We are a small marine-instrument workshop that builds to order for single customers. A group of coastal biologists needs a tethered, tracked crawler with a steerable video camera to film life on the sea floor, and similar groups have asked for the same.

1. About five a year. Two fitters build each one, and we have no moulds or press dies.
2. It works in salt water down to 20 m and is sealed to IP68. Water in any room that holds electrics must be reported at the surface.
3. One person carries and launches it by a handle. At most 20 kg, and 850 mm long, 480 mm wide and 350 mm high with the camera level.
4. It drives on sand and soft mud at 0.25 m/s or more and turns on the spot. Under water it presses on the ground with no more than 1.5 kPa. A stone 50 mm high and 100 mm wide passes between the tracks.
5. On firm sand it drags its umbilical with 30 N.
6. It carries the customer's board camera, 51 x 51 mm and 80 mm long with its lens, lights for dark water, and a spare sensor of 0.3 kg beside the camera.
7. The camera turns at least 140 degrees sideways and 270 degrees up and down, each within 20 s. Its window stands at least 250 mm ahead of the tracks, clear of stirred silt. A knock on the head must not break its drives.
8. It reports its heading, and the current near the bottom up to 0.5 m/s.
9. The surface supply gives 36 V and 162 W, and has the stop button. The umbilical's six-way right-angle plug fits an M12 x 1.5 bulkhead socket and stands 22 mm high.
10. When snagged, it is hauled by the umbilical with 500 N upward, aft or sideways.
11. A fuse or a worn track is changed aboard with hand tools.

# The design

**What depth, mud and a snagged cable ask for**

At 20 m the sea presses with 0.2 MPa. I plan for 18 kg in air. With an estimated 11 litres displaced, 18 - 11 x 1.025 = 6.7 kg is left in sea water, or 66 N. Two belts 100 mm wide on 273 mm of ground press with 66 / 54,600 mm2 = 1.2 kPa. In air the handle lifts 180 N. The hardest load is the 500 N haul, so it is kept off the handle's span.

**A shallow hull between two tracks**

The electronics need one dry room that takes a 112 mm wide board. A round tube resists pressure best. At 187 mm across, though, it would lift the crown by 64 mm and the top of the machine to about 363 mm. At 123 mm its end ring would leave a mouth of about 103 mm, too small for the board. About 150 mm would work, but sits 27 mm higher. I choose an oval, 187 x 123 mm, in 5 mm 5052 plate. The price is bending in the wall, about 60 MPa at depth by estimate, still to be tested.

Two cradles carry the hull. Their arch is 66 mm over the floor, so that a stone of 50 mm still passes when the 10 mm cleats sink in. The anodes and the pan motor hang higher.

**Track belts without a mould**

A moulded track needs a tool, which five a year rule out. I use flat two-ply rubber belting, 5 mm thick, with 20 riveted aluminium angles as cleats and a drive hole between each two. Seven lugs on an acetal wheel enter holes at 42 mm pitch. The belt lies on narrow lands, so sand can fall into the grooves between them.

The belt is laced, so it goes on open. Jack screws push the nose plates up to 7 mm forward, which takes up 14 mm of belt. At 0.2% stretch each run pulls 0.2 x 8 N/mm x 100 mm = 160 N, above the 107 N of peak drive pull.

**Turning the corner inside a track**

A sealed track motor unit is 185 mm long, and the side plates stand 110 mm apart. So it lies lengthwise and turns the axle through mitre gears. One milled case locates both gears, so the thin side plates don't set the mesh.

The axle gives 2.7 N m at 60 rpm: 2.7 / 0.0468 m = 58 N a track, at 0.29 m/s. Grip runs out first: at a friction of 0.6, 66 N holds about 40 N for both tracks. Turning on the spot takes 0.6 x 66 x 273 / 4 = 2.7 N m, or 9 N a track. The belt loads each axle bush with 160 N, 3.2 MPa on 10 x 5 mm. At the motor's 5 N m peak, the 2 mm key bears 1,250 N / (0.8 x 12) = 130 MPa. 

**A head that swings past its own hull**

The pod's far corner sweeps 131 mm about the tilt axis. With that axis at the hull's mid-height, 148 mm, it would pass 17 mm over the floor. The yoke arms therefore rise to 233 mm, which leaves 102 mm. Stops allow 160 degrees of pan and 300 of tilt.

Both axes use a 28 mm gear motor of 1.5 N m and 7 rpm with a toothed belt:

- Pan gives 1.9 N m at 30 degrees/s. A 0.5 m/s side current on the pod takes about 2.1 N x 0.18 m = 0.4 N m.
- Tilt gives 2 N m at 21 degrees/s. In air the spare sensor takes 0.3 x 9.81 x 0.113 = 0.33 N m, and a 1.3 kg pod with its centre even 50 mm ahead takes 0.64.

In air the head's weight loads the two pan bushes, 78 mm apart, with about 50 N each. At 2.1 N m the pan belt pulls with 94 N above them, which adds about 110 N to the upper one.

A rigid drive would send every knock into the gearbox. Each large pulley is instead squeezed between phenolic linings: 390 N x 0.25 x 2 faces x 10.9 mm = 2.1 N m.

The pod is 3 inch PVC pipe, bored to 73.7 mm; a 51 mm square is 72.1 mm across its corners. One pivot is hollow and fixed in its arm, so the camera lead enters there without twisting.

**Keeping the sea out**

At depth the sea presses each hull cap on with about 17,000 mm2 x 0.2 = 3.4 kN, so two M6 screws, each good for 4 kN, need only squeeze the O-ring and hold the cap near the surface. At the nose an upward haul adds 500 x 16 / 62 = 130 N. Thick rings welded into the tube carry the seal faces and are machined after welding. Shaft seals are rated 5 bar against 2. Leads are potted in epoxy where they enter, at the rear cap and the track motors inside screwed PVC nipples. The loom's cores are bared in its nipple so that water can't creep along them. Ten leak probes watch both ends of the hull, the four motor cans and both ends of the pod.

**Lifting and hauling**

The handle is 8 mm cold-drawn 316 rod. With clamped ends over 221 mm and the hand in the middle, 180 x 221 / 8 = 5.0 N m gives 99 MPa, against 205 beside a weld. A 6 mm rod would see 235 MPa.

The umbilical's strength member is stropped round a 14 mm sleeve on the handle's front leg. Unbraced, 500 N at 22 mm would bend the sleeve to 46 MPa, and a stay braces it as well. An aft pull puts 500 x 22 / 10 = 1.1 kN on the two M5 screws that hold the bracket bar to the hull cap; together they yield at no less than 2 x 14.2 mm2 x 210 MPa = 6 kN. A sideways pull shears each with about 420 N, against 1.7 kN. An upward pull bears on the stay. The eye on the handle only guides the umbilical, by a tie that parts at 80 N.

**Making five a year**

Plates are laser cut, then reamed or tapped. Caps, gear cases and bulkheads are milled from 6061. Shafts are turned from 316, wheels from acetal, motor cans from PVC or 6061. The hull is rolled and welded. Aluminium in the sea is partly painted and partly bare, and two zinc anodes on the cradles protect the hull. Whether they reach the tracks and the head through painted joints must be measured, and bonding straps added where they don't. Motors, gears, pulleys, bearings, seals, lamps, compass, depth sensor and propeller are bought.

**Wires**

Four leads leave the rear cap: one to each track, one to the pan motor, and a loom to the head that hangs in a bight for the pan's range. The lamps take 51 W and the tracks 34 W at their axles, about 57 W from the supply at 60% efficiency. With 8 W for electronics that makes 116 W.

**Building and opening it**

Each track is built on the bench and held by four M6 bolts. The board's tray hangs on the front cap, so the rear cap is only a lid. Two screws free it, and spare lead lets it stand 80 mm off, which uncovers both fuses. Once a belt is slackened, pulling its lacing's hinge pins opens it.

**Check against the brief**

- Volume and tooling: met for the pieces made here; none needs a mould or die. The loom's two moulded splices must come from a cable maker, who is still to be found.
- 20 m and IP68: to be tested. The oval wall and its keel weld are the weak spot. Beside a weld 5052 yields from about 65 MPa, hardly above the estimated 60, so the wall must first be worked out with its end rings, and thickened if they don't relieve it enough.
- Leak reports: met on level ground for every room with electrics. On a nose-up slope water gathers at the hull's stern first, so the hull has a probe there as well as near the nose. The pod has one below and one above at each end, as the camera can be tilted upside down. The probes of a room are wired in parallel. In a track can a nose-up slope keeps water at the gearbox, away from the probe, so a wick of glass tape leads it there; the motor cans' probes must be tested tilted. The grease-filled gear cases have no probe.
- Mass: met at 18 kg; the first one must be weighed. The handle bears the lift by calculation.
- Size: met, about 745 mm long over the lead loops, 426 wide and 300 high.
- Speed: met on firm sand, 0.29 m/s; slip in soft mud is to be tested. Turning on the spot: met by calculation.
- Ground pressure: met as an average, 1.2 kPa, resting on the estimated displacement. The head's overhang loads the front of the tracks more, so the peak there is to be tested. With the weight centred only 12 mm ahead of the belts' middle it passes the limit: 1.2 x (1 + 6 x 12 / 273) = 1.52 kPa. That centre has to be worked out, and weight moved aft to suit.
- Stone: met on firm ground, and where the 10 mm cleats sink in: 66 - 10 = 56 mm of height remain, where an arch 10 mm lower would leave 46. At 50 mm over such ground the arch is 124 mm wide; beside it the cradle legs reach down to 11 mm. How much deeper the belts sink in mud is to be tested.
- 30 N of drag: to be tested; it needs a friction of 0.45.
- Camera: met. Spare sensor: missed; the drives bear its 0.3 kg, but a bracket on the pod beside the window must hold it, and the loom needs cores for it. Near the ends of the tilt it could strike a yoke arm, so the stops must close in, to no less than 270 degrees; whether all this fits is to be worked out once the customer has given the sensor's size. The lamps lie bare and may burn only under water. Lit on deck they can burn a hand, so a pressure sensor in the front cap lets them burn only at more than 1.15 bar absolute. A comparator on the board sees to that, whatever the controller is told. They can be lit from about 1.4 m of depth, and stay dark in shallower water. With the air at 1.05 bar and the sensor 0.02 bar off, they still go out at (1.13 - 1.05) / 0.1 = 0.8 m, and no lamp stands more than 0.4 m above the sensor. How far they cool from there to the surface is to be tested. A wetted contact won't do, as sea water left on it still conducts.
- Camera angles: met, 160 and 300 degrees, in 5.3 and 14.3 s.
- Window: met with the camera level and straight ahead, 303 mm with the nose plates fully out. Past 36 degrees of pan its middle stands less than 250 mm ahead; whether the biologists need the distance there too is still to be asked.
- Knocks: the clutches slip at 2.1 N m, to be set and tested wet. Neither axis has a brake. Pan has only a centre switch and tilt no sensor, so the operator judges the angle from the picture.
- Heading and current: compass and propeller meter fitted, to be calibrated.
- Supply: met, 116 W at rated pull. If all four motors laboured at once with the lights on, their limits of 1.9 and 0.9 A would make 1.6 + (2 x 1.9 + 2 x 0.9) x 2/3 = 5.3 A, over the 4.5 A of 162 W. The controller therefore moves the head only while the tracks stand still, which leaves at most 1.6 + 2 x 1.9 x 2/3 = 4.1 A.
- Plug: met, with 40 mm under the handle for a 22 mm plug that mates by 8.
- 500 N haul: met by calculation aft and sideways. For the upward pull the stay's bent feet have yet to be calculated. All three are to be proof-loaded.
- Fuse and belt: access provided, to be tested aboard.

**To be done next**

The spare sensor's bracket, its cores and the closer tilt stops. The model that follows has none of these yet, and they hold up its release, as do the calculations of the hull's wall, the centre of weight and the stay's feet.

design.py (build123d, millimetres) builds the pieces and their assembly, and ends with product, the parts list, where each made piece names the folder of its shop programs. Its other words: bodies: what moves as one, the first standing still; joins: how the copies of a body hold; joints: a tree, each at 0 in the pose drawn; stops: copies that meet at the end of a range; couples: gears, screws, belts and cables; rolls: how it runs on the floor; cables: drawn only; order: each copy with the way it comes from, and how far; show: about six seconds of the product at work; along: threaded on before the wire is fixed; yearly: how many are made in a year; spec: the ratings, loads, sizes and flows of such a product; drives: what moves each axis; tools: tool points with their payload. Part 1 of 5:

FILE: design.py
"""Tracked benthic crawler with a pan and tilt camera pod. The nose points to -y; the idler axles lie at y = 0."""

from math import asin, atan2, cos, degrees, hypot, pi, radians, sin, sqrt, tan

from build123d import *


# A turned profile reads (start, (diameter, up to), (diameter, up to), ...); a third number is the diameter that a cone ends at. A groove reads (diameter, from, to).
EDGE, LEAD_IN = 0.5, 0.3  # chamfers of turned edges, and of seats in plate
PRESS = 0.02  # dowel holes are so much under size, the tracks' bearing seats half of it
CENTRE_D = 2  # centre holes of the ground shafts
PITCHES = {3: 0.5, 4: 0.7, 5: 0.8, 6: 1.0, 8: 1.25}
CLEAR = {3: 3.4, 4: 4.5, 5: 5.5, 6: 6.6, 8: 9}
# Shafts and handle are cold-drawn 316 of 380 MPa yield, 205 beside a weld. Screws and set screws in metal are fitted with thread locker.
X, Y, Z = Vector(1, 0, 0), Vector(0, 1, 0), Vector(0, 0, 1)


def facing(at, normal, x=None):
    """The place of a hole, screw or turned piece: its z axis points along normal."""
    return Plane(origin=at, z_dir=normal, x_dir=x).location


def polar(radius, angle):
    return radius * cos(radians(angle)), radius * sin(radians(angle))


def ring_of(diameter, count, first):
    return [polar(diameter / 2, first + 360 * k / count) for k in range(count)]


def belt_span(teeth, small, large):
    """Centre distance of two pulleys under an endless belt."""
    free = T5 * (teeth - (small + large) / 2)
    return (free + sqrt(free**2 - 8 * (T5 * (large - small) / (2 * pi)) ** 2)) / 4


# ---- Tracks: x points outboard from the belt's middle, y aft from the idler, z up from the axles
TRACK_X = 152
BELT_W, BELT_T, BELT_HOLE = 100, 5, 8  # thick covers deepen the drive holes, and let grit sink in
CLEATS, CLEAT_PITCH, LUGS = 20, 42, 7
CLEAT_W, CLEAT_H, CLEAT_T, CLEAT_TOE, CLEAT_ROUND = 13, 10, 1.5, 6, 4
CLEAT_HOLE_X, CLEAT_HOLE_D = 7, 2
FIRST_CLEAT = 16
RIVET_X, RIVET_D, RIVET_HOLE = 33, 4, 3.6  # the belt grips the rivets' shanks
PITCH_R = LUGS * CLEAT_PITCH / (2 * pi)
WHEELBASE = (CLEATS - LUGS) * CLEAT_PITCH / 2
WHEEL_D = round(2 * PITCH_R - BELT_T, 1)
AXLE_Z = WHEEL_D / 2 + BELT_T + CLEAT_H
SPLICE_AT = FIRST_CLEAT + 12.5 * CLEAT_PITCH  # the belt's ends meet at a drive hole of the lower run
LACING_X, LACING_L, LACING_GAP = 27, 38, BELT_T + 1

PLATE_T, PLATE_R, NOSE_X, NOSE_T = 3, 50, 51, 4
PLATE_X = NOSE_X + NOSE_T
PLATE_FRONT, NOSE_BACK = 42, 74
WINDOW_D, STAR_D, WINDOW_PITCH, WINDOW_FIRST = 21, 50, 31, 114
WINDOWS = [(WINDOW_FIRST + k * WINDOW_PITCH, s * WINDOW_PITCH / 2) for k in range(4) for s in (1, -1)]
TENSION_BACK, TENSION_OUT = 2, 7  # the nose plates slide so far under their screws; forward, that takes up 14 of belt, or 1.7%
NOSE_SCREW_Y, NOSE_ROWS = (56, 68), (-27, 27, 0)
NOSE_SCREWS = [(y, z) for z in NOSE_ROWS for y in NOSE_SCREW_Y]
NOSE_SLOT = (NOSE_SCREW_Y[0] - TENSION_OUT, NOSE_SCREW_Y[1] + TENSION_BACK)
INNER_NOSE_SCREWS = NOSE_SCREWS[:4]  # the motor's lead passes between them
LEAD_HOLE = 28  # the lead's potted caps pass
# Two jack screws in the tail bulkhead push the nose forward, each on a block that a nose plate's lowest screws hold; a spanner reaches them through the first windows
JACK_BLOCK, JACK_L, JACK_Z, JACK_BLOCK_SCREWS = (24, 20, 8), 40, -18, NOSE_SCREWS[:2]
JACK_X = NOSE_X - JACK_BLOCK[2] / 2
JACK_BLOCK_AT = (NOSE_BACK - JACK_BLOCK[0] / 2, -(LEAD_HOLE + 1 + JACK_BLOCK[1]) / 2)
JACK_BLOCK_TAPS = [(y - JACK_BLOCK_AT[0], z - JACK_BLOCK_AT[1]) for y, z in JACK_BLOCK_SCREWS]
LEAD_TIE_Y, TIE_SLOT = (120, 180, 240), (6, 3)  # the leads are tied along the inner plate's upper edge

# The gear case locates both mitre gears: it is spigoted on the motor head, and carries the axle in two bushes. Its z runs outboard from the gears' apex, its x toward the motor.
# It is packed with grease, and is shut by two pressure seals on the axle and by O-rings under the cover and on the motor head
AXLE_D, JOURNAL_D, AXLE_END, MOTOR_X = 12, 10, 59, 24
GEAR_MODULE, GEAR_TEETH, GEAR_FACE, GEAR_MOUNT, GEAR_HUB, GEAR_L, GEAR_SET_Z = 2, 16, 7, 30, 24, 17.8, 5
GEAR_BACK = MOTOR_X - GEAR_MOUNT
CASE_D, CASE_NECK, CASE_NECK_H, CASE_FILLET = 60, 52, 50, 10
CASE_FROM, CASE_FLOOR, CASE_TO, CASE_ROOM, CASE_SOCKET, CASE_LEAD_IN = -20, 6, 21, 38, 40.5, 0.8
CASE_RECESS = (29, CASE_SOCKET + 2)  # diameter and depth, for the toes of the pinion's teeth
CASE_BUSH, CASE_SEAL, SHIM_T = (AXLE_D, 14, 6, 20), (AXLE_D, 19, 5), 1
CASE_MOUTH, CASE_FILLER = facing((CASE_NECK, 0, 0), X, Z), facing((33, CASE_NECK_H / 2, 0), Y)
CASE_SCREWS, CASE_TAP = [(s * 13, t * 21) for s in (1, -1) for t in (1, -1)], 12.5
COVER_FROM, COVER_FACE, COVER_BOSS, COVER_SPIGOT, COVER_FLOOR = -44, CASE_FROM - 4, 36, 2, -GEAR_MOUNT - SHIM_T - 1
COVER_SCREWS, COVER_TAP, COVER_GROOVE = ring_of(51, 4, 45), 7, (42.5, 2.2, 1.15)  # the groove's diameter, width and depth
COVER_OUT = (COVER_FROM, (COVER_BOSS, COVER_FACE), (CASE_D, CASE_FROM), (CASE_ROOM - 0.04, CASE_FROM + COVER_SPIGOT))
COVER_IN = (COVER_FROM, (CASE_SEAL[1], COVER_FROM + CASE_SEAL[2]), (CASE_BUSH[1], COVER_FLOOR), (GEAR_HUB + 6, CASE_FROM + COVER_SPIGOT))
GEAR_SLEEVE_L = CASE_FLOOR - 1 - 0.1 + GEAR_MOUNT - GEAR_L  # it leaves the gear 0.1 of end play
GEAR_SLEEVE_OUT, GEAR_SLEEVE_IN = (0, (16, GEAR_SLEEVE_L)), (0, (AXLE_D + 0.05, GEAR_SLEEVE_L))
# Sprocket and gear each have a blind keyway of their own, as (middle, length), so that the axle is whole under the seals
AXLE_KEY, AXLE_KEY_DEEP, WHEEL_KEY, GEAR_KEY = 4, 2.5, (-35.5, 25), (3, 16)  # DIN 6885

WHEEL_X, DRIVE_X, WHEEL_HUB, WHEEL_BORE = 50.8, 52.8, 24, AXLE_D + 0.1
SWELL = 0.5  # end room for acetal that is wet
# The lugs reach through the belt to its face: 4.8 high, 3.8 of it straight. A tip tapers both ways, and finds its hole from 2.2 aside.
LUG_W, LUG_TIP, LUG_D, LUG_FLANK_D, LUG_FILLET = 5, 3, 98.2, 96.2, 1.6
DRUM = ((WHEEL_HUB, -BELT_W / 2), (WHEEL_D, -LUG_W / 2), (LUG_FLANK_D, -LUG_TIP / 2, LUG_D), (LUG_D, LUG_TIP / 2), (LUG_D, LUG_W / 2, LUG_FLANK_D))
# The belt lies on narrow lands, and sand escapes into the grooves between them
LAND, MIDDLE_LAND, RELIEF_D = 4, -26, WHEEL_D - 12
RELIEFS = [(RELIEF_D, LAND - BELT_W / 2, MIDDLE_LAND - LAND / 2), (RELIEF_D, MIDDLE_LAND + LAND / 2, -LUG_W / 2 - LAND)]
SPROCKET_OUT, SPROCKET_HUB_END = (-DRIVE_X, *DRUM), MOTOR_X + COVER_FROM - SWELL
SPROCKET_IN = (-DRIVE_X, (WHEEL_BORE, SPROCKET_HUB_END), (COVER_BOSS + 4, MOTOR_X + COVER_FACE - 3.5), (CASE_D + 4, LUG_W / 2))  # it is hollow for the case's cover
SPROCKET_KEYWAY = AXLE_D / 2 + 1.9
IDLER_OUT, IDLER_IN = (-WHEEL_X, *DRUM), (-WHEEL_X, (WHEEL_BORE, LUG_W / 2))
RIM_OUT = (LUG_W / 2 + SWELL, (WHEEL_HUB, BELT_W / 2 - 2 * LAND), (RELIEF_D, BELT_W / 2 - LAND), (WHEEL_D, BELT_W / 2), (WHEEL_HUB, WHEEL_X))
RIM_IN = (RIM_OUT[0], (WHEEL_BORE, WHEEL_X))
DRIVE_RIM_OUT = (MOTOR_X + CASE_TO + SWELL, (WHEEL_D, BELT_W / 2), (WHEEL_HUB, DRIVE_X))
DRIVE_RIM_IN = (DRIVE_RIM_OUT[0], (AXLE_D, DRIVE_X))
DRIVE_AXLE_OUT = (-AXLE_END, (JOURNAL_D - 0.04, -DRIVE_X), (AXLE_D - 0.04, DRIVE_X), (JOURNAL_D - 0.04, AXLE_END))
IDLER_AXLE_OUT = (-NOSE_X, (AXLE_D, NOSE_X))
AXLE_BUSH = (JOURNAL_D, 12, 5, 18)  # bore, outside, length, flange
ROD_D, ROLLER_D, ROLLER_FLANGE, BELT_PLAY = 8, 14, 20, 0.5  # the flanges guide the belt onto the lugs
ROLLER_Z = (WHEEL_D - ROLLER_D) / 2
ROLLER_ROD_OUT = (-PLATE_X, (ROD_D, PLATE_X))
ROLLER_OUT, ROLLER_IN = (SWELL - PLATE_X, (ROLLER_FLANGE, PLATE_X - SWELL)), (SWELL - PLATE_X, (ROD_D + 0.2, PLATE_X - SWELL))
ROLLER_TREAD = (ROLLER_D, -BELT_W / 2 - BELT_PLAY, BELT_W / 2 + BELT_PLAY)
END_TAP = 12  # thread depth in rods, bulkheads and track mounts
ROLLER_Y = (98, 217)
ROLLERS = [(y, s * ROLLER_Z) for y in ROLLER_Y for s in (1, -1)]
# Each track is built on the bench, and its two mounts are bolted to the cradles from under the hull
MOUNT_Y, MOUNT_BAR, MOUNT_SCREW_Z, MOUNT_BOLT = (84, 228), (20, 75, 12), 18, (12, 30)
MOUNT_SCREWS = [(y, s * MOUNT_SCREW_Z) for y in MOUNT_Y for s in (1, -1)]
MOUNT_TAPS = [facing((0, s * MOUNT_SCREW_Z, MOUNT_BAR[2] / 2), -X) for s in (1, -1)]
MOUNT_HOLES = [(MOUNT_BOLT[0], s * MOUNT_BOLT[1]) for s in (1, -1)]

# ---- Penetrators: 1/2 inch PVC pipe sizes, potted with epoxy round the lead
PIPE_D, SOCKET_L, CAP_D, CAP_L = 21.3, 14, 26, 30
LEAD_D, LOOM_D, WIRE_WAY, POTTING_L = 5, 9, 10, 12
# A nipple's cup is filled upright on the bench. The hole in its floor fits the lead, and the cap, pushed home on the wet resin, holds the lead in the middle.
# The loom's jacket ends in the cup; below it the cores are bared and spread in the resin, so that no water passes along them
CUP_D, CUP_L, STRIPPED_L = 16, 24, 12
NIPPLE_M, NIPPLE_PITCH, NIPPLE_THREAD, NIPPLE_L = 16, 1.5, 9, 35
NIPPLE_FLATS, NIPPLE_FLATS_L = 19, 10  # a nipple is drawn down on its shoulder with a spanner, in a thread locker for plastics
NIPPLE_OUT, NIPPLE_IN = (-NIPPLE_THREAD, (NIPPLE_M, 0), (PIPE_D, NIPPLE_L)), (-NIPPLE_THREAD, (LEAD_D + 0.2, NIPPLE_L - CUP_L), (CUP_D, NIPPLE_L))
NIPPLE_RELIEF, PORT_D = (14, -2.5, 0), 16.8  # its O-ring lies between the thread's relief and the port's counterbore
CAP_OUT = (0, (CAP_D, 24), (22, CAP_L))
LEAD_CAP_IN = (0, (PIPE_D + 0.1, SOCKET_L), (LEAD_D + 0.2, CAP_L))
LOOM_CAP_IN = (0, (PIPE_D + 0.1, SOCKET_L), (LOOM_D + 0.2, CAP_L))
CAP_ON_NIPPLE = NIPPLE_L - SOCKET_L

# ---- Track motor unit: z runs along the shaft from the gearbox's face
TRACK_MOTOR = dict(d=36, gearbox=39.5, can=57, encoder=14, boss=22, boss_h=2.5, circle=28, shaft=8, out=20)
# The motor's keyed shaft slides into the finished head, greased; the socket's keyway runs out in a cross hole
MOTOR_KEY, MOTOR_KEY_L, MOTOR_KEY_AT, MOTOR_KEY_DEEP = 2, 14, 11.5, 1.2  # DIN 6885
TS_KEYWAY, TS_RUN_OUT_D, TS_RUN_OUT_Z = TRACK_MOTOR["shaft"] / 2 + 1, 3, 19
TH_SPIGOT, TH_FLANGE, TH_NOSE, TH_FLANGE_D, TH_NOSE_D = 16, 22, 45, 56, 36
BULKHEAD_T, BULKHEAD_H = 8, 50
MOTOR_Y = WHEELBASE - CASE_NECK - BULKHEAD_T - TH_FLANGE
TH_BACK_BEARING, TH_BEARING, TH_SEAL, TH_SCREW_Z = 3, 30, 38, 11.5  # the back bearing floats, the front one takes the thrust
TC_D, TC_BORE, TC_FLOOR, TC_END, TC_PORT, TC_FLAT = 42, 38, -113, -140, -127, 18
TC_FLAT_L = TC_FLOOR - 3 - TC_END  # the flat for the nipple ends 3 short of the motor's room
TC_MOUTH, TC_CONE = 39.4, (6.5, 8.5)  # a can's mouth is wider than its O-ring, which so clears the screw holes and meets a 20 degree cone
MOTOR_SCREW_HOLE = 3.2
TRACK_HEAD_OUT = (0, (TC_BORE - 0.08, TC_CONE[1] + 0.5), (TC_MOUTH - 0.08, TH_SPIGOT), (TH_FLANGE_D, TH_FLANGE), (TH_NOSE_D - 0.04, TH_NOSE))
TRACK_HEAD_IN = (0, (22.05, TH_BACK_BEARING - 0.3), (21.02, TH_BACK_BEARING + 5.3), (19, TH_BEARING), (22 - PRESS / 2, TH_NOSE))
TRACK_HEAD_GROOVE, TRACK_NOSE_GROOVE = (34.8, 3, 5.8), (33.7, 39, 41)
TRACK_CAN_OUT, TRACK_CAN_IN = (TC_END, (TC_D, TH_SPIGOT)), (TC_FLOOR, (TC_BORE, TC_CONE[0]), (TC_BORE, TC_CONE[1], TC_MOUTH), (TC_MOUTH, TH_SPIGOT))
TC_WAY_D, TC_WAY_L = 18, 20
WICK_W, WICK_T, WICK_L = 4, 0.7, 112  # on a nose-up slope it leads water from the gearbox to the probe
SEAL_SPACER = (17.5, 21.7, 2)  # it carries the sea's thrust from the shaft seal to the bearing's outer ring
TS_HUB, TS_KEY, TS_KEY_L, TS_KEY_DEEP = 16, 3, 14, 1.8
TS_RUN_OUT = facing((TS_HUB / 2, 0, TS_RUN_OUT_Z), X)
PINION_Z = WHEELBASE - MOTOR_Y - GEAR_MOUNT
TS_KEY_AT = PINION_Z + 8.5
TRACK_SHAFT_OUT = (TH_BACK_BEARING, (12, TH_BACK_BEARING + 5), (14, TH_BACK_BEARING + 5.6), (TS_HUB, TH_BEARING - 1), (13, TH_BEARING), (10, PINION_Z + GEAR_L))
TRACK_SHAFT_GROOVES = [(9.6, z, z + 1.1) for z in (TH_BEARING + 6, PINION_Z - SHIM_T - 1)]  # DIN 471, for the bearing and behind the pinion
TS_SOCKET, TH_SIDE_TAP = 18, 5.7
BULKHEAD_Y = (ROLLER_Y[0], MOTOR_Y + TH_FLANGE + BULKHEAD_T / 2)
BULKHEAD_ENDS = [facing((s * PLATE_X, 0, BULKHEAD_T / 2), s * X) for s in (1, -1)]
JACK_TAPS = [(s * JACK_X, JACK_Z) for s in (1, -1)]
TRACK_HEAD_HOLES = [Pos(x, y, TH_FLANGE) for x, y in CASE_SCREWS]
TRACK_HEAD_SIDES = [facing((0, s * TC_MOUTH / 2, TH_SCREW_Z), s * Y) for s in (1, -1)]
TRACK_CAN_SIDES = [facing((0, s * TC_D / 2, TH_SCREW_Z), s * Y) for s in (1, -1)]
TRACK_CAN_PORT = facing((TC_FLAT, 0, TC_PORT), X)

# ---- Hull: an oval of four arcs. At 20 m of depth its wall bends to about 60 MPa
HULL_Z, HULL_T, HULL_FRONT, HULL_L = 148, 5, 10, 254
CROWN_R, FLANK_R, CROWN_ANGLE = 124, 45, 38
FLANK_X = (CROWN_R - FLANK_R) * sin(radians(CROWN_ANGLE))
CROWN_DROP = (CROWN_R - FLANK_R) * cos(radians(CROWN_ANGLE))
HULL_HALF = CROWN_R - CROWN_DROP
CAP_FLANGE, CAP_SPIGOT, CAP_PLAY, CAP_ROUND = 6, 14, 0.2, 2
CAP_T = CAP_FLANGE + CAP_SPIGOT
# A ring of thick plate is welded into each end of the tube, and draws it true. Its seal face, mouth and threads are cut after welding
END_FLANGE, END_T, END_PLAY, END_FACE, MOUTH_X, MOUTH_R = 5, 14, 0.25, 10, 70, 8
CORD, CORD_GROOVE_W, CORD_GROOVE_DEEP, CAP_LAND = 2.62, 3.6, 2, 2  # the sea presses the O-ring inward, where 4.4 of the ring's face lie behind it
NOSE_Y, STERN_Y = HULL_FRONT - CAP_FLANGE, HULL_FRONT + HULL_L + CAP_FLANGE
CAP_SCREW_X, TEST_PORT = 80, (-52, 33)  # the port lets the air out as the caps go in, and takes the vacuum test
DEPTH_AT, DEPTH_D, DEPTH_L = (-50, 12), 16, 25  # the depth sensor is screwed in from the dry side; thread and O-ring are those of the umbilical socket
BONDED_BORE, BONDED_WEB, BONDED_D, BONDED_T, BONDED_LIP = 6.7, 8.25, 11, 1, 0.15  # bonded seal M6
PORTS = [(-47, 26), (-19, 34), (10, 20), (38, 31)]  # pan motor, right track, loom, left track
SOCKET_Y, SOCKET_M, SOCKET_PITCH, SOCKET_THREAD, SOCKET_GROOVE = 58, 12, 1.5, 16, (16.6, 1.35)
HANDLE_Y, BOSS_H, HANDLE_TAP = 224, 2.5, 13
CROWN_Z = HULL_Z + HULL_HALF
SEAT_Z = CROWN_Z + BOSS_H
# Two bosses are welded into the crown; the handle's is tapped blind
SOCKET_BOSS_OUT, HANDLE_BOSS_OUT = (BOSS_H - SOCKET_THREAD, (18, 0), (24, BOSS_H)), (-16, (12, 0), (16, BOSS_H))
HULL_HOLES = [(facing((0, HULL_HALF, HULL_FRONT - y), Y), boss[1][0] + 0.3) for y, boss in ((SOCKET_Y, SOCKET_BOSS_OUT), (HANDLE_Y, HANDLE_BOSS_OUT))]
CRADLE_T, CRADLE_TOP, CRADLE_FOOT, CRADLE_LEG, CRADLE_ARCH = 12, 96, 21, 20, 66  # the outer corners stay below the tied leads
SKIN = PLATE_X + PLATE_T
CRADLE_X = TRACK_X - SKIN - 3
CRADLE_Y = [y + (MOUNT_BAR[2] + CRADLE_T) / 2 for y in MOUNT_Y]
CRADLE_HOLES = [(s * (TRACK_X - SKIN - x), AXLE_Z + z) for s in (1, -1) for x, z in MOUNT_HOLES]
ANODE, ANODE_Z, ANODE_SCREW_X = (130, 18, 16), 76, 45
# The tray hangs on the front cap, so that the rear cap is only a lid, and goes on last with its leads
TRAY_T, TRAY_W, TRAY_L, TRAY_LIP, TRAY_Z = 3, 112, 220, 30, 116
TRAY_Y = NOSE_Y + CAP_T
TRAY_SCREWS = [(s * 40, 22) for s in (1, -1)]
BOARD_W, BOARD_L, BOARD_T, BOARD_AT, STANDOFF = 112, 150, 1.6, -144, 8
BOARD_HOLES = [(s * (BOARD_W / 2 - 5), y) for s in (1, -1) for y in (-70, 0, 70)]
BOARD_PLUGS = {"pan": (-43, 38), "right": (-19, 38), "loom": (10, 38), "left": (38, 38), "umbilical": (-31, 60), "compass": (-30, -64), "probe": (34, -64), "depth": (14, -64)}
COMPASS_W, COMPASS_AT = 36, (30, -34)
COMPASS_HOLES = [(s * 14, t * 14) for s in (1, -1) for t in (1, -1)]
TRAY_TAPS = [Pos(x, BOARD_AT + y, TRAY_T) for x, y in BOARD_HOLES] + [Pos(COMPASS_AT[0] + x, COMPASS_AT[1] + y, TRAY_T) for x, y in COMPASS_HOLES]
PROBE, HULL_PROBE_Y = (10, 5, 1.6), 40

# ---- Belts and clutches of pan and tilt: clutch heights count from the plate that carries the shaft
T5, T5_W, PULLEY_W, PULLEY_HUB = 5, 10, 15, 6
LARGE_TEETH, PAN_TEETH, TILT_TEETH, PAN_BELT, TILT_BELT = 28, 20, 14, 45, 75
SHAFT_D, CLUTCH_D, CLUTCH_FLAT, CLUTCH_PITCH = 12, 10, 9, 0.75
DISC_D, DISC_T, LINING_T = 30, 2, 1
SHOULDER = 2
PULLEY_AT = SHOULDER + DISC_T + LINING_T
SPRING_AT = PULLEY_AT + PULLEY_W + LINING_T + DISC_T
SPRINGS, SPRING_H = 6, 1.15  # in series, each pressed 0.2, for 390 N; at the wet linings' friction of 0.25 the clutch slips at 2.1 N m
NUT_D, NUT_L, NUT_RECESS_D, NUT_RECESS = 23, 15.7, 20.4, 4.6  # the nut hides four of the springs
NUT_AT = SPRING_AT + SPRINGS * SPRING_H - NUT_RECESS
CLUTCH_THREAD_AT, CLUTCH_END = NUT_AT + 2, NUT_AT + NUT_L
NUT_OUT, NUT_IN = (0, (NUT_D, NUT_L)), (0, (NUT_RECESS_D, NUT_RECESS), (CLUTCH_D, NUT_L))
NUT_SET = facing((NUT_D / 2, 0, 9), X)
NUT_HOLES = [Rot(0, 0, 60 * k) * NUT_SET for k in range(6)]  # for a pin spanner; the set screw goes in the one over the shaft's flat
BELT_TAKE_UP = 1.5  # each motor unit slides so far in its slot to tension the belt
STOP_M, STOP_D = 6, 10  # the stops are the heads of socket screws
PIVOT_BUSH = (SHAFT_D, 14, 6, 20)

# ---- Pan and tilt motor unit: z runs along the shaft from the gearbox's face
SERVO_MOTOR = dict(d=28, gearbox=38, can=33, encoder=0, boss=16, boss_h=2, circle=22, shaft=6, flat=5.5, out=12)
SH_SPIGOT, SH_FLANGE, SH_NOSE, SH_D, SH_NOSE_D, SH_CIRCLE = 14, 25, 29, 44, 29, 38
SH_BACK_BEARING, SH_BEARING, SH_SEAL, SH_SCREW_Z, SH_SIDE_TAP = 2.5, 16, 22, 9.5, 5
SC_D, SC_BORE, SC_FLOOR, SC_END = 36, 30, -78.5, -82.5
SC_MOUTH, SC_CONE = 31.5, (5, 7)
SERVO_HEAD_OUT = (0, (SC_BORE - 0.08, SC_CONE[1] + 0.2), (SC_MOUTH - 0.08, SH_SPIGOT), (SH_D, SH_FLANGE), (SH_NOSE_D - 0.1, SH_NOSE))
# The head slides over both bearings, which are tight on the shaft and take the belt's pull; the gear motor holds the shaft lengthwise, against 6 N of the sea
SERVO_HEAD_IN = (0, (16.05, SH_BACK_BEARING - 0.3), (15.02, SH_BACK_BEARING + 4.3), (14, SH_BEARING - 1.2), (13.02, SH_SEAL), (16, SH_NOSE))
SERVO_HEAD_GROOVE = (27.6, 2.5, 4.6)
TILT_BOSS_END, PAN_CAN_END, PAN_PORT_Z, PAN_WAY_D, PAN_WAY_END = -106, -95, -86, 14, -92
PAN_CAN_PORT = facing((-SC_D / 2, 0, PAN_PORT_Z), -X)  # the pan motor's lead leaves aft, so that nothing hangs under the cradles' arch
SERVO_CAN_ROOM = ((SC_BORE, SC_CONE[0]), (SC_BORE, SC_CONE[1], SC_MOUTH), (SC_MOUTH, SH_SPIGOT))
TILT_CAN_OUT, TILT_CAN_IN = (TILT_BOSS_END, (PIPE_D, SC_END), (SC_D, 0), (SH_D, SH_SPIGOT)), (TILT_BOSS_END, (WIRE_WAY, SC_FLOOR), *SERVO_CAN_ROOM)
PAN_CAN_OUT, PAN_CAN_IN = (PAN_CAN_END, *TILT_CAN_OUT[2:]), (PAN_WAY_END, (PAN_WAY_D, SC_FLOOR), *SERVO_CAN_ROOM)
SMALL_PULLEY_AT = SH_NOSE + PULLEY_AT
SS_END = SMALL_PULLEY_AT + PULLEY_W + PULLEY_HUB
SS_HUB, SS_SOCKET, SS_SET_Z, SS_FLAT, SS_FLAT_L = 13.5, 10.4, 9.7, 2.5, 7
SERVO_SHAFT_OUT = (SH_BACK_BEARING, (10, SH_BACK_BEARING + 4), (11.4, SH_BACK_BEARING + 4.6), (SS_HUB, SH_BEARING - 1.7), (8, SH_BEARING), (6, SS_END))
SERVO_HEAD_TAPS = [Pos(x, y, SH_FLANGE) for x, y in ring_of(SH_CIRCLE, 4, 45)]
SERVO_HEAD_SIDES = [facing((s * SC_MOUTH / 2, 0, SH_SCREW_Z), s * X) for s in (1, -1)]
SERVO_CAN_SIDES = [facing((s * SH_D / 2, 0, SH_SCREW_Z), s * X) for s in (1, -1)]

# ---- Nose bracket and handle
PAN_Y, PAN, PAN_RANGE = -99, -23, 160
DECK_T, DECK_HALF, TOP_Z, BOTTOM_Z, TOP_NOSE_R, BOTTOM_NOSE_R = 4, 48, 192, 114, 24, 28
PAN_SPAN = belt_span(PAN_BELT, PAN_TEETH, LARGE_TEETH)
BAR_W, BAR_H, BAR_L = 20, 12, 84
BAR_Y = NOSE_Y - BAR_W / 2
DECK_SCREWS, BAR_BOLTS = (-36, -12, 12, 36), (-24, 24)
BAR_TAPS = [Pos(x, 0, BAR_H) for x in DECK_SCREWS]
BAR_HOLES = [facing((x, -BAR_W / 2, BAR_H / 2), -Y) for x in BAR_BOLTS]
CAP_BAR_TAPS = [(x, z - BAR_H / 2 - HULL_Z) for z in (TOP_Z, BOTTOM_Z) for x in BAR_BOLTS]
CAP_TAP = 12
PAN_WAY = (49, 45)  # the pan motor unit drops out through the lower plate
HANDLE_D, HANDLE_LEG_Z = 8, 170
FOOT_T, FOOT_W, FOOT_TOE_W, FOOT_SLOT = 6, 18, 14, (9, 21)  # the rod's rear end is welded all round into the slot of a foot, flush with its underside
HANDLE_SLEEVE_D, HANDLE_SLEEVE_L, HANDLE_SLEEVE_THREAD = 14, 22, 8  # the thread ends deep in the sleeve, which holds the plain rod in retaining compound
HANDLE_SLEEVE_OUT, HANDLE_SLEEVE_BORE = (0, (HANDLE_SLEEVE_D, HANDLE_SLEEVE_L)), HANDLE_D + 0.02
HANDLE_THREAD = TOP_Z + DECK_T + HANDLE_SLEEVE_THREAD - HANDLE_LEG_Z
HANDLE_Z = SEAT_Z + HANDLE_D / 2
HANDLE_RISE, HANDLE_SLOPE, HANDLE_KNEE_Y, HANDLE_CREST_Y = 34, 10, 193, 118
HANDLE_RADII = (18, 200, 20)
CREST_Z = HANDLE_Z + (HANDLE_KNEE_Y - HANDLE_CREST_Y) * tan(radians(HANDLE_RISE))
HANDLE_CORNERS = [(HANDLE_Y - FOOT_SLOT[0], HANDLE_Z), (HANDLE_KNEE_Y, HANDLE_Z), (HANDLE_CREST_Y, CREST_Z),
                  (BAR_Y, CREST_Z + (HANDLE_CREST_Y - BAR_Y) * tan(radians(HANDLE_SLOPE))), (BAR_Y, HANDLE_LEG_Z)]
HANDLE_BEND = (BAR_Y + HANDLE_RADII[2], HANDLE_CORNERS[3][1] - HANDLE_RADII[2] * tan(radians(45 + HANDLE_SLOPE / 2)))  # the centre of the front bend
# A stay braces the sleeve's top to the deck. The umbilical's strength member is stropped round the sleeve under it, and a snagged crawler is hauled by that.
STAY_T, STAY_W, STAY_TOP, STAY_END, STAY_ANGLE = 2, 16, 9, 43, 50
STAY_HEEL = STAY_TOP + HANDLE_SLEEVE_L / tan(radians(STAY_ANGLE))
STAY_SCREWS = [Pos(x, 0, STAY_T) for x in DECK_SCREWS[::3]]
EYE_D, EYE_HOLE, EYE_NECK, EYE_T, EYE_LIFT, EYE_LEAN = 15, 8, 13, 3, 10, 27  # the eye only holds the umbilical clear of the head, by a cable tie that parts at 80 N

# ---- Yoke: x across, the arms point to -y; an arm's own x is the way ahead of the pan axis
REACH, TILT_Z, TILT, TILT_RANGE, ARM_ANGLE = 158, 233, -55, 300, 36
ARM_X, ARM_T, ARM_BOSS_R, ARM_HEEL, ARM_KNEE_TOP, ARM_KNEE_BOTTOM = 54, 4, 24, 14, 40, 52
YOKE_BOTTOM, YOKE_H, BACK_AT, BACK_T = 120, 70, 16, 8
TILT_SPAN = belt_span(TILT_BELT, TILT_TEETH, LARGE_TEETH)
TILT_MOTOR = (REACH - TILT_SPAN * cos(radians(ARM_ANGLE)), TILT_Z - TILT_SPAN * sin(radians(ARM_ANGLE)))
ARM_SCREWS, BLOCK_SCREWS = (10, 35, 60), (15, 55)  # up from the yoke's lower edge
BACK_ENDS = [facing((s * ARM_X, h, BACK_T / 2), s * X) for s in (1, -1) for h in ARM_SCREWS]
CORNER_LEG, CORNER_T, CORNER_H, CORNER_SCREW = 20, 3, 10, 13  # an angle stiffens each upper corner of the yoke
CORNER_HOLES = [facing((CORNER_SCREW, CORNER_T, 0), Y), facing((CORNER_T, CORNER_SCREW, 0), X)]
ARM_CORNER_TAP, BACK_CORNER_TAPS = (BACK_AT + BACK_T + CORNER_SCREW, YOKE_BOTTOM + YOKE_H - CORNER_H / 2), [(s * (ARM_X - CORNER_SCREW), YOKE_H - CORNER_H / 2) for s in (1, -1)]
CLIP_AT, CLIP_REACH, CLIP_T, CLIP_W, HEAD_LEAD_D = (29, 172), 11, 1.2, 10, 6  # a P-clip on the cable arm takes the loom's pull
CLIP_SCREW = (CLIP_AT[0] + CLIP_REACH, CLIP_AT[1])
MAGNET_D, MAGNET_L, SENSOR_M = 4, 3, 4
BACK_MAGNET = facing((0, 0, BACK_T / 2), -Y)
BLOCK_W, BLOCK_L, BLOCK_PIN = 30, TOP_Z - BOTTOM_Z - DECK_T - 2.2, 4
BLOCK_Z = BOTTOM_Z + DECK_T + 1
BLOCK_TAPS = [facing((BACK_AT, 0, YOKE_BOTTOM + h - BLOCK_Z), X) for h in BLOCK_SCREWS]
BLOCK_PIN_Z = YOKE_BOTTOM + YOKE_H / 2
PAN_STOP_OUT = 28
PAN_STOPS = [(s * ((BACK_AT - STOP_D / 2) * sin(radians(PAN_RANGE / 2)) + PAN_STOP_OUT * cos(radians(PAN_RANGE / 2))),
              PAN_STOP_OUT * sin(radians(PAN_RANGE / 2)) - (BACK_AT - STOP_D / 2) * cos(radians(PAN_RANGE / 2))) for s in (1, -1)]
DECK_TOP = TOP_Z + DECK_T
METER_SOCKET = 8
PAN_SHAFT_OUT = (BOTTOM_Z - 2, (SHAFT_D - 0.05, DECK_TOP + SHOULDER), (CLUTCH_D, DECK_TOP + CLUTCH_END + 0.5 + METER_SOCKET))
TAB_W, TAB_L = 18, 26.5  # a tab on the cable saddle meets the tilt stop from either side
TILT_STOP_R = (TAB_W + STOP_D) / 2 / sin(radians(180 - TILT_RANGE / 2))
TILT_STOP = (REACH - TILT_STOP_R * cos(radians(ARM_ANGLE)), TILT_Z - TILT_STOP_R * sin(radians(ARM_ANGLE)))

# ---- Camera pod: z looks ahead from the tilt axis, y is up. The tube is 3 inch schedule 80 pipe
POD_D, POD_BORE, POD_BACK, POD_FRONT = 88.9, 73.7, -60, 101
POD_PIPE_BORE = 71.6  # the least that ASTM D1785 pipe comes with; the tube is bored through, for the spigots, the camera plate and the inner saddle
POD_OUT, POD_IN = (POD_BACK, (POD_D, POD_FRONT)), (POD_BACK, (POD_BORE, POD_FRONT))
PANE_W, PANE_R, PANE_T, PANE_SPIGOT, PANE_GROOVE_D = 88.9, 9, 12, 3, 79.2
POD_RODS = [(s * 37, t * 37) for s in (1, -1) for t in (1, -1)]
POD_ROD_D, POD_ROD_FROM, POD_ROD_TO, POD_ROD_THREAD = 3, -80, 118, 12
SADDLE_D, SADDLE_X, SADDLE_FOOT, SADDLE_PIN_X, SADDLE_PIN = 42, 52.6, 38, 48.6, 3
ARM_FACE = ARM_X + ARM_T
# The pod hangs on two stubs, so that its inside is free and the camera draws out with the pod's back
SHAFT_FLOOR = 40  # the drive stub stands in a blind hole of the tube
TILT_SHAFT_OUT = (SHAFT_FLOOR + 0.2, (SHAFT_D - 0.05, ARM_FACE + SHOULDER), (CLUTCH_D, ARM_FACE + CLUTCH_END))
# The hollow trunnion is fast in the cable arm, so that the camera's lead doesn't twist; the pod turns on it, on a bush and two O-rings.
TRUNNION_BUSH, TRUNNION_RECESS_D, TRUNNION_RECESS, TRUNNION_SINK = (14, 16, 6, 22), 31, 2, 14.2
TRUNNION_M, TRUNNION_FLAT, TRUNNION_WAY, TRUNNION_NUT_D, TRUNNION_NUT_L = 24, 11, 6.5, 32, 11
TRUNNION_FROM, TRUNNION_END, TRUNNION_THREAD = 29.5, 85.5, (ARM_FACE - 1, ARM_FACE + TRUNNION_NUT_L)
TRUNNION_OUT = (TRUNNION_FROM, (SHAFT_D - 0.3, 45), (TRUNNION_BUSH[0] - 0.05, ARM_X - 2), (30, ARM_X), (TRUNNION_M, TRUNNION_THREAD[1]), (PIPE_D, TRUNNION_END))
TRUNNION_GROOVES = [(9.4, start, start + 2.1) for start in (37.6, 40.6)]
# An E-clip inside the tube keeps the pod on the trunnion: it meets a flat saddle after 0.45, and the outer O-ring has 1.7 of bore
E_CLIP, TRUNNION_CLIP_GROOVE = (10, 20, 1.2), (10, 31.85, 33.1)  # DIN 6799
INNER_SADDLE_W, INNER_SADDLE_X, INNER_SADDLE_HOLE = 22, 33.5, 12.5
TRUNNION_NUT_SET = facing((TRUNNION_NUT_D / 2, 0, TRUNNION_NUT_L / 2), X)
POSTS, POST_L, POST_TAP = [(s * 12, t * 30) for s in (1, -1) for t in (1, -1)], 70, 7
CAMERA_PLATE_D, CAMERA_PLATE_W, CAMERA_PLATE_T, CAMERA_WAY, CAMERA_WAY_Y = 72, 54, 2, 14, 15  # its flats pass the trunnion
CAMERA_PLATE_Z = POD_BACK + PANE_SPIGOT + POST_L
CAMERA_W, CAMERA_L, LENS_D, LENS_L = 51, 38, 34, 42
CAMERA_SCREWS = [(s * 18, t * 15) for s in (1, -1) for t in (1, -1)]
BAFFLE_OUT, BAFFLE_IN = (80, (48, 94.5), (52, 97.5)), (80, (LENS_D + 0.1, 93), (42, 97.5))
BAFFLE_SET = facing((0, -24, 86), -Y)
RING_Z, LAMP_RING_D, LAMP_RING_BORE, LAMP_RING_T = POD_FRONT + PANE_T, 87, 50, 4
# The lamps lie bare in the water, which cools them; they are lit only when submerged.
LAMP_OUT, LAMP_D, LAMP_L, HOLDER, HOLDER_SINK = 30.5, 8, 26, 9, 6.8
HOLDER_AT = (-(LAMP_L + HOLDER) / 2, LAMP_OUT)
HOLDERS = [Rot(0, 0, a) * Pos(*HOLDER_AT, 0) for a in (0, 90, 180, 270)]
STRAP_W, STRAP_T, STRAP_FROM, STRAP_TIP, STRAP_SCREW = 12, 1, 75, 35.2, 38.5
BAND_Z, BAND_W, BAND_T = 77, 16, 0.7
TIE_Z, TIE_W, TIE_T, TIE_ANGLE = (25, 60), 2.5, 1, 64  # two ties hold the lamp lead to a rod
TIE_SPAN = (POD_ROD_D + HEAD_LEAD_D) / 2

# ---- Current meter: z runs along the spindle toward the propeller
METER_D, METER_L, METER_ROOM, METER_FLOOR, PLUG_L, SPINDLE_D = 42, 42, 20, -6.4, 8, 3
METER_Z = DECK_TOP + CLUTCH_END + 0.5 + METER_D / 2
METER_OUT = (-METER_L / 2, (METER_D, METER_L / 2))
METER_IN = (-METER_L / 2, (METER_ROOM, METER_FLOOR), (SPINDLE_D + 0.1, METER_L / 2))
PLUG_OUT, PLUG_IN = (0, (METER_ROOM - 0.04, PLUG_L)), (0, (SPINDLE_D + 0.1, PLUG_L))
SPINDLE_OUT, SPINDLE_THREAD = (-29, (SPINDLE_D, 38)), 12
ROTOR_D, ROTOR_L, ROTOR_Z, PICKUP_D = 16, 6, -12.7, 4
METER_MOUNT = facing((0, -METER_D / 2, 0), -Y)
METER_SCREW_Y, METER_SCREW_X, METER_SPOT = -15.5, 11.2, 7
METER_SCREW = facing((METER_SCREW_X, METER_SCREW_Y, 0), X)
METER_PICKUP = facing((-METER_D / 2, 0, ROTOR_Z + ROTOR_L / 2), -X)
PLUG_SET = facing((-METER_D / 2, 0, (PLUG_L - METER_L) / 2), -X)
PROPELLER_D, PROPELLER_Z, PROPELLER_HUB = 56, 27, 11


# ======== Shared features

def contour(profile, inside=False, edge=EDGE):
    """The (diameter, z) corners of a turned profile, with its outer edges chamfered; the floors of bores stay square."""
    z, steps, sign, points = profile[0], profile[1:], -1 if inside else 1, []
    for k, (d, end, *cone) in enumerate(steps):
        beside = [steps[k - 1][::2][-1] if k else None, steps[k + 1][0] if k + 1 < len(steps) else None]
        rises = [sign * (d - other) / 2 if other else min(d, 4) for other in beside]
        rises = [0 if cone or inside and rise > 4 else rise for rise in rises]
        low, high = (round(max(min(edge, rise / 3, (end - z) / 3, d / 10), 0), 1) for rise in rises)
        points += [(d - 2 * sign * low, z), (d, z + low), (cone[0] if cone else d, end - high), (cone[0] if cone else d - 2 * sign * high, end)]
        z = end
    return list(dict.fromkeys(points))


def half_section(outside, inside=None, grooves=()):
    """The sketch that a turned piece is revolved from. An inside that starts above the piece's end is a flat-bottomed bore."""
    outer = contour(outside)
    inner = contour(inside, True) if inside else [(0, outer[-1][1])]
    if not inside:
        inner = [(0, outside[0])] + inner
    elif inside[0] > outside[0]:
        inner = [(0, outside[0]), (0, inside[0]), (inside[1][0], inside[0])] + inner[2:]
    with BuildSketch(Plane.XZ) as section:
        Polygon(*[(d / 2, z) for d, z in outer + inner[::-1]], align=None)
        for d, start, end in grooves:
            with Locations((d / 2, start)):
                Rectangle(10, end - start, align=Align.MIN, mode=Mode.SUBTRACT)
    return section.sketch


def drilled(d, depth, thread=None, point=140):
    """A blind hole below z = 0 with the drill's point; thread is (size, depth) of its tapped part."""
    mouth = [(thread[0] / 2, 1), (thread[0] / 2, -thread[1]), (d / 2, -thread[1])] if thread else [(d / 2, 1)]
    with BuildPart() as hole:
        with BuildSketch(Plane.XZ):
            Polygon((0, 1), *mouth, (d / 2, -depth), (0, -depth - d / 2 / tan(radians(point / 2))), align=None)
        revolve(axis=Axis.Z)
    return hole.part


def tapped(m, depth):
    return drilled(m - PITCHES[m], depth + 2.5 * PITCHES[m], (m, depth))


def centre_hole(profile):
    """In the upper end of a turned profile."""
    with BuildPart() as hole:
        with Locations((0, 0, profile[-1][1])):
            Cone(0, CENTRE_D / 2, CENTRE_D / 2 / tan(radians(30)), align=(Align.CENTER, Align.CENTER, Align.MAX))
    return hole.part


def bar(d, length, start=0.0):
    with BuildPart() as round_bar:
        with Locations((0, 0, start + length / 2)):
            Cylinder(d / 2, length)
    return round_bar.part


def bored(d, depth):
    return bar(d, depth + 1, -depth)


def seat(d, length):
    """A bore up from z = 0, with a lead-in at both mouths."""
    with BuildPart() as hole:
        with BuildSketch(Plane.XZ):
            Polygon((0, 0), (d / 2 + LEAD_IN, 0), (d / 2, LEAD_IN), (d / 2, length - LEAD_IN), (d / 2 + LEAD_IN, length), (0, length), align=None)
        revolve(axis=Axis.Z)
    return hole.part


def socket(d, depth, lead_in=LEAD_IN):
    """A flat-bottomed bore below z = 0, with a lead-in."""
    with BuildPart() as hole:
        with BuildSketch(Plane.XZ):
            Polygon((0, 0), (d / 2 + lead_in, 0), (d / 2, -lead_in), (d / 2, -depth), (0, -depth), align=None)
        revolve(axis=Axis.Z)
    return hole.part


def port(depth):
    """The tapped hole for a nipple, below z = 0, with the counterbore for its O-ring."""
    r, floor = PORT_D / 2, NIPPLE_RELIEF[1]
    with BuildPart() as hole:
        with BuildSketch(Plane.XZ):
            Polygon((0, 0), (r + EDGE, 0), (r, -EDGE), (r, floor), (NIPPLE_M / 2, floor), (NIPPLE_M / 2, -depth), (0, -depth), align=None)
        revolve(axis=Axis.Z)
    return hole.part


def oval(inset=0.0):
    """The hull's outline, so far inside its skin."""
    crown, flank = CROWN_R - inset, FLANK_R - inset
    x, y = crown * sin(radians(CROWN_ANGLE)), crown * cos(radians(CROWN_ANGLE)) - CROWN_DROP
    with BuildSketch() as outline:
        with BuildLine():
            for s in (1, -1):
                ThreePointArc((s * x, s * y), (0, s * (crown - CROWN_DROP)), (-s * x, s * y))
                ThreePointArc((s * x, -s * y), (s * (FLANK_X + flank), 0), (s * x, s * y))
        make_face()
    return outline.sketch


def mouth(inset=0.0):
    """The opening of a hull ring, which leaves an ear at each side for a screw."""
    with BuildSketch() as outline:
        Rectangle(2 * (MOUTH_X - inset), 2 * CROWN_R)
        for s in (1, -1):
            with Locations((0, s * CROWN_DROP)):
                Circle(CROWN_R - END_FACE - inset, mode=Mode.INTERSECT)
        fillet(outline.vertices(), MOUTH_R - inset)
    return outline.sketch


def tangent(point, centre, radius, side):
    """Where a line from point touches the circle."""
    dx, dy = point[0] - centre[0], point[1] - centre[1]
    x, y = polar(radius, degrees(atan2(dy, dx)) + side * (90 - degrees(asin(radius / hypot(dx, dy)))))
    return centre[0] + x, centre[1] + y

# ======== Tracks

def side_plate(inner):
    with BuildPart() as plate:
        with BuildSketch() as flat:
            with Locations((WHEELBASE, 0)):
                Circle(PLATE_R)
                Rectangle(WHEELBASE - PLATE_FRONT, 2 * PLATE_R, align=(Align.MAX, Align.CENTER))
            fillet(flat.vertices().group_by(Axis.X)[0], 3)
            with Locations(*WINDOWS, *([] if inner else [(WHEELBASE + x, y) for x, y in ring_of(STAR_D, 5, 90)])):
                Circle(WINDOW_D / 2, mode=Mode.SUBTRACT)
            with Locations(*[(sum(NOSE_SLOT) / 2, z) for z in (NOSE_ROWS[:2] if inner else NOSE_ROWS)]):
                SlotCenterToCenter(NOSE_SLOT[1] - NOSE_SLOT[0], CLEAR[4], mode=Mode.SUBTRACT)
            if inner:
                with Locations(*[(y, PLATE_R - LEAD_D - TIE_SLOT[1] / 2) for y in LEAD_TIE_Y]):
                    SlotOverall(*TIE_SLOT, mode=Mode.SUBTRACT)
        extrude(amount=PLATE_T)
        with Locations((WHEELBASE, 0)):
            add(seat(AXLE_BUSH[1], PLATE_T), mode=Mode.SUBTRACT)
        with Locations(*ROLLERS, *[(y, 0) for y in BULKHEAD_Y]):
            Hole(CLEAR[4] / 2)
        if inner:
            with Locations(*MOUNT_SCREWS):
                Hole(CLEAR[5] / 2)
            with Locations((MOTOR_Y + TC_PORT, 0)):
                Hole(LEAD_HOLE / 2)
    return plate.part


def make_outer_plate():
    return side_plate(inner=False)


def make_inner_plate():
    return side_plate(inner=True)


def nose_plate(inner):
    with BuildPart() as plate:
        with BuildSketch() as flat:
            Circle(PLATE_R)
            Rectangle(NOSE_BACK, 2 * PLATE_R, align=(Align.MIN, Align.CENTER))
            fillet(flat.vertices().group_by(Axis.X)[-1], 3)
            with PolarLocations(STAR_D / 2, 5, 90):
                Circle(WINDOW_D / 2, mode=Mode.SUBTRACT)
            if inner:
                with Locations((NOSE_BACK, 0)):
                    SlotCenterToCenter(2 * (NOSE_BACK - MOTOR_Y - TC_PORT + TENSION_BACK), LEAD_HOLE + 1, mode=Mode.SUBTRACT)
        extrude(amount=NOSE_T)
        Hole(CLEAR[6] / 2)
        with Locations(*JACK_BLOCK_SCREWS):
            Hole(CLEAR[4] / 2)
        with Locations(*(INNER_NOSE_SCREWS if inner else NOSE_SCREWS)[2:]):
            Hole(4 / 2)
    return plate.part


def make_outer_nose_plate():
    return nose_plate(inner=False)


def make_inner_nose_plate():
    return nose_plate(inner=True)


def make_jack_block():
    with BuildPart() as block:
        Box(*JACK_BLOCK, align=(Align.CENTER, Align.CENTER, Align.MIN))
        with Locations(*JACK_BLOCK_TAPS):
            Hole(4 / 2)
    return block.part


def make_track_mount():
    """The face x = 0 lies on the inner plate."""
    with BuildPart() as mount:
        Box(*MOUNT_BAR, align=(Align.MIN, Align.CENTER, Align.MIN))
        with Locations(*MOUNT_HOLES):
            Hole(CLEAR[6] / 2)
        with Locations(*MOUNT_TAPS):
            add(tapped(5, END_TAP), mode=Mode.SUBTRACT)
    return mount.part


def on_belt(s, radius):
    """The place s along the belt's pitch line, aft from the top of the idler: y points along the belt, z outward."""
    half = WHEELBASE + pi * PITCH_R
    far, s = divmod(s % (2 * half), half)
    turn = degrees(max(s - WHEELBASE, 0) / PITCH_R)
    return Rot(180 * far, 0, 0) * Pos(0, min(s, WHEELBASE) - WHEELBASE / 2, 0) * Rot(-turn, 0, 0) * Pos(0, 0, radius)


CLEAT_PLACES = [on_belt(FIRST_CLEAT + k * CLEAT_PITCH, WHEEL_D / 2 + BELT_T) for k in range(CLEATS)]
LACING_PLACES = [on_belt(SPLICE_AT, PITCH_R) * Pos(s * LACING_X, 0, 0) for s in (1, -1)]


def make_track_belt():
    """It is laid round the wheels, and its ends are butted and laced."""
    # Chloroprene belting with two polyester plies between two covers, 8 N a mm at 1% of stretch; the plies have no material of their own
    with BuildPart() as belt:
        with BuildSketch(Plane.YZ):
            SlotCenterToCenter(WHEELBASE, WHEEL_D + 2 * BELT_T)
            SlotCenterToCenter(WHEELBASE, WHEEL_D, mode=Mode.SUBTRACT)
        extrude(amount=BELT_W / 2, both=True)
        with Locations(*[place * Pos(s * RIVET_X, 0, 0) for place in CLEAT_PLACES for s in (1, -1)]):
            Cylinder(RIVET_HOLE / 2, 3 * BELT_T, mode=Mode.SUBTRACT)
        with Locations(*[on_belt(FIRST_CLEAT + (k + 0.5) * CLEAT_PITCH, PITCH_R) for k in range(CLEATS)]):
            Cylinder(BELT_HOLE / 2, 2 * BELT_T, mode=Mode.SUBTRACT)
        with Locations(*LACING_PLACES):
            Box(LACING_L, LACING_GAP, 2 * BELT_T, mode=Mode.SUBTRACT)
    return belt.part


def make_cleat():
    with BuildPart() as cleat:
        with BuildSketch(Plane.YZ):
            Rectangle(CLEAT_W, CLEAT_T, align=Align.MIN)
            Rectangle(CLEAT_T, CLEAT_H, align=Align.MIN)
        extrude(amount=BELT_W / 2, both=True)
        fillet(cleat.edges().filter_by(Axis.Y).group_by(Axis.Z)[-1], CLEAT_ROUND)
        with Locations(*[(s * RIVET_X, CLEAT_W - CLEAT_TOE) for s in (1, -1)]):
            Hole(RIVET_D / 2 + 0.1)
        with Locations((CLEAT_HOLE_X, CLEAT_W - CLEAT_TOE)):
            Hole(CLEAT_HOLE_D / 2)
    return cleat.part


def lug_outline():
    """The lugs' fillets lie under the face that carries the belt."""
    root = WHEEL_D / 2 - LUG_FILLET
    flank = [(root - 1, LUG_W / 2), (LUG_FLANK_D / 2, LUG_W / 2), (LUG_D / 2, LUG_TIP / 2)]
    with BuildSketch() as outline:
        with PolarLocations(0, LUGS):
            Polygon(*[(x, -y) for x, y in flank], *flank[::-1], align=None)
        Circle(root)
        fillet([v for v in outline.vertices() if abs(Vector(v).length - root) < 0.01 and abs(v.Y) > 0.01], LUG_FILLET)
    return outline.sketch


def lug_wheel(outside, inside):
    with BuildPart() as wheel:
        revolve(half_section(outside, inside, RELIEFS), Axis.Z)
        with BuildSketch(Plane.XY.offset(LUG_W / 2)):
            Circle(LUG_D)
            add(lug_outline(), mode=Mode.SUBTRACT)
        extrude(amount=-LUG_W - EDGE, mode=Mode.SUBTRACT)
    return wheel.part


def make_sprocket_wheel():
    with BuildPart() as wheel:
        add(lug_wheel(SPROCKET_OUT, SPROCKET_IN))
        Box(SPROCKET_KEYWAY, AXLE_KEY, 2 * DRIVE_X, align=(Align.MIN, Align.CENTER, Align.CENTER), mode=Mode.SUBTRACT)
    return wheel.part


def make_idler_wheel():
    return lug_wheel(IDLER_OUT, IDLER_IN)


def turned(outside, inside=None, grooves=()):
    with BuildPart() as piece:
        revolve(half_section(outside, inside, grooves), Axis.Z)
    return piece.part


def make_rim_wheel():
    return turned(RIM_OUT, RIM_IN)


def make_drive_rim():
    return turned(DRIVE_RIM_OUT, DRIVE_RIM_IN)


def case_outline():
    with BuildSketch() as outline:
        Circle(CASE_D / 2)
        Rectangle(CASE_NECK, CASE_NECK_H, align=(Align.MIN, Align.CENTER))
        fillet(outline.vertices().filter_by_position(Axis.X, 1, CASE_D / 2), CASE_FILLET)
    return outline.sketch


def make_gear_case():
    """The axle runs along z; the neck, along x, slides onto the motor head's nose."""
    with BuildPart() as case:
        with BuildSketch(Plane.XY.offset(CASE_FROM)):
            add(case_outline())
        extrude(amount=CASE_TO - CASE_FROM)
        with Locations(facing((0, 0, CASE_FROM), -Z)):
            add(socket(CASE_ROOM, CASE_FLOOR - CASE_FROM), mode=Mode.SUBTRACT)
        with Locations(facing((0, 0, CASE_FLOOR), -Z)):
            add(socket(CASE_BUSH[1], CASE_TO - CASE_FLOOR), mode=Mode.SUBTRACT)
        with Locations((0, 0, CASE_TO)):
            add(socket(*CASE_SEAL[1:]), mode=Mode.SUBTRACT)
        with Locations(*[facing((x, y, CASE_FROM), -Z) for x, y in COVER_SCREWS]):
            add(tapped(3, COVER_TAP), mode=Mode.SUBTRACT)
        with Locations(CASE_MOUTH):
            add(socket(TH_NOSE_D, CASE_SOCKET, CASE_LEAD_IN), mode=Mode.SUBTRACT)
            add(bored(*CASE_RECESS), mode=Mode.SUBTRACT)
            with Locations(*CASE_SCREWS):
                add(tapped(3, CASE_TAP), mode=Mode.SUBTRACT)
        with Locations(CASE_FILLER):
            add(bored(6, CASE_NECK_H / 2), mode=Mode.SUBTRACT)
    return case.part


def make_case_cover():
    d, width, depth = COVER_GROOVE
    with BuildPart() as cover:
        revolve(half_section(COVER_OUT, COVER_IN), Axis.Z)
        with BuildSketch(Plane.XY.offset(CASE_FROM)):
            Circle((d + width) / 2)
            Circle((d - width) / 2, mode=Mode.SUBTRACT)
        extrude(amount=-depth, mode=Mode.SUBTRACT)
        with Locations(*COVER_SCREWS):
            Hole(CLEAR[3] / 2)
    return cover.part


def make_gear_sleeve():
    return turned(GEAR_SLEEVE_OUT, GEAR_SLEEVE_IN)


def make_roller():
    return turned(ROLLER_OUT, ROLLER_IN, [ROLLER_TREAD])


def keyway(radius, at, length, width, depth):
    """A round-ended keyway on the +x side of a shaft."""
    with BuildPart() as way:
        with BuildSketch(Plane((radius - depth, 0, at), Z, X)):
            SlotOverall(length, width)
        extrude(amount=2 * depth)
    return way.part


def make_drive_axle():
    with BuildPart() as axle:
        revolve(half_section(DRIVE_AXLE_OUT), Axis.Z)
        for at, length in (WHEEL_KEY, GEAR_KEY):
            add(keyway(AXLE_D / 2, at, length, AXLE_KEY, AXLE_KEY_DEEP), mode=Mode.SUBTRACT)
    return axle.part


def tapped_rod(profile, m, depth):
    with BuildPart() as rod:
        revolve(half_section(profile), Axis.Z)
        with Locations(facing((0, 0, profile[0]), -Z), Pos(0, 0, profile[-1][1])):
            add(tapped(m, depth), mode=Mode.SUBTRACT)
    return rod.part


def make_idler_axle():
    return tapped_rod(IDLER_AXLE_OUT, 6, END_TAP)


def make_roller_rod():
    return tapped_rod(ROLLER_ROD_OUT, 4, END_TAP)


def bulkhead(bore):
    with BuildPart() as plate:
        with BuildSketch():
            Rectangle(2 * PLATE_X, BULKHEAD_H)
        extrude(amount=BULKHEAD_T)
        with Locations((-MOTOR_X, 0)):
            add(seat(bore, BULKHEAD_T), mode=Mode.SUBTRACT)
        with Locations(BULKHEAD_ENDS[0]):
            add(tapped(4, END_TAP), mode=Mode.SUBTRACT)
        with Locations(BULKHEAD_ENDS[1]):
            add(bored(4, PLATE_X - MOTOR_X), mode=Mode.SUBTRACT)
    return plate.part


def make_motor_bulkhead():
    """It is clamped between motor head and gear case. Its end screws are tightened last, when the axle has found its place in the side plates."""
    with BuildPart() as plate:
        add(bulkhead(TH_NOSE_D))
        with Locations(*[(x - MOTOR_X, y) for x, y in CASE_SCREWS]):
            Hole(CLEAR[3] / 2)
    return plate.part


def make_tail_bulkhead():
    with BuildPart() as plate:
        add(bulkhead(TC_D + 0.1))
        with Locations(*JACK_TAPS):
            Hole(5 / 2)
    return plate.part
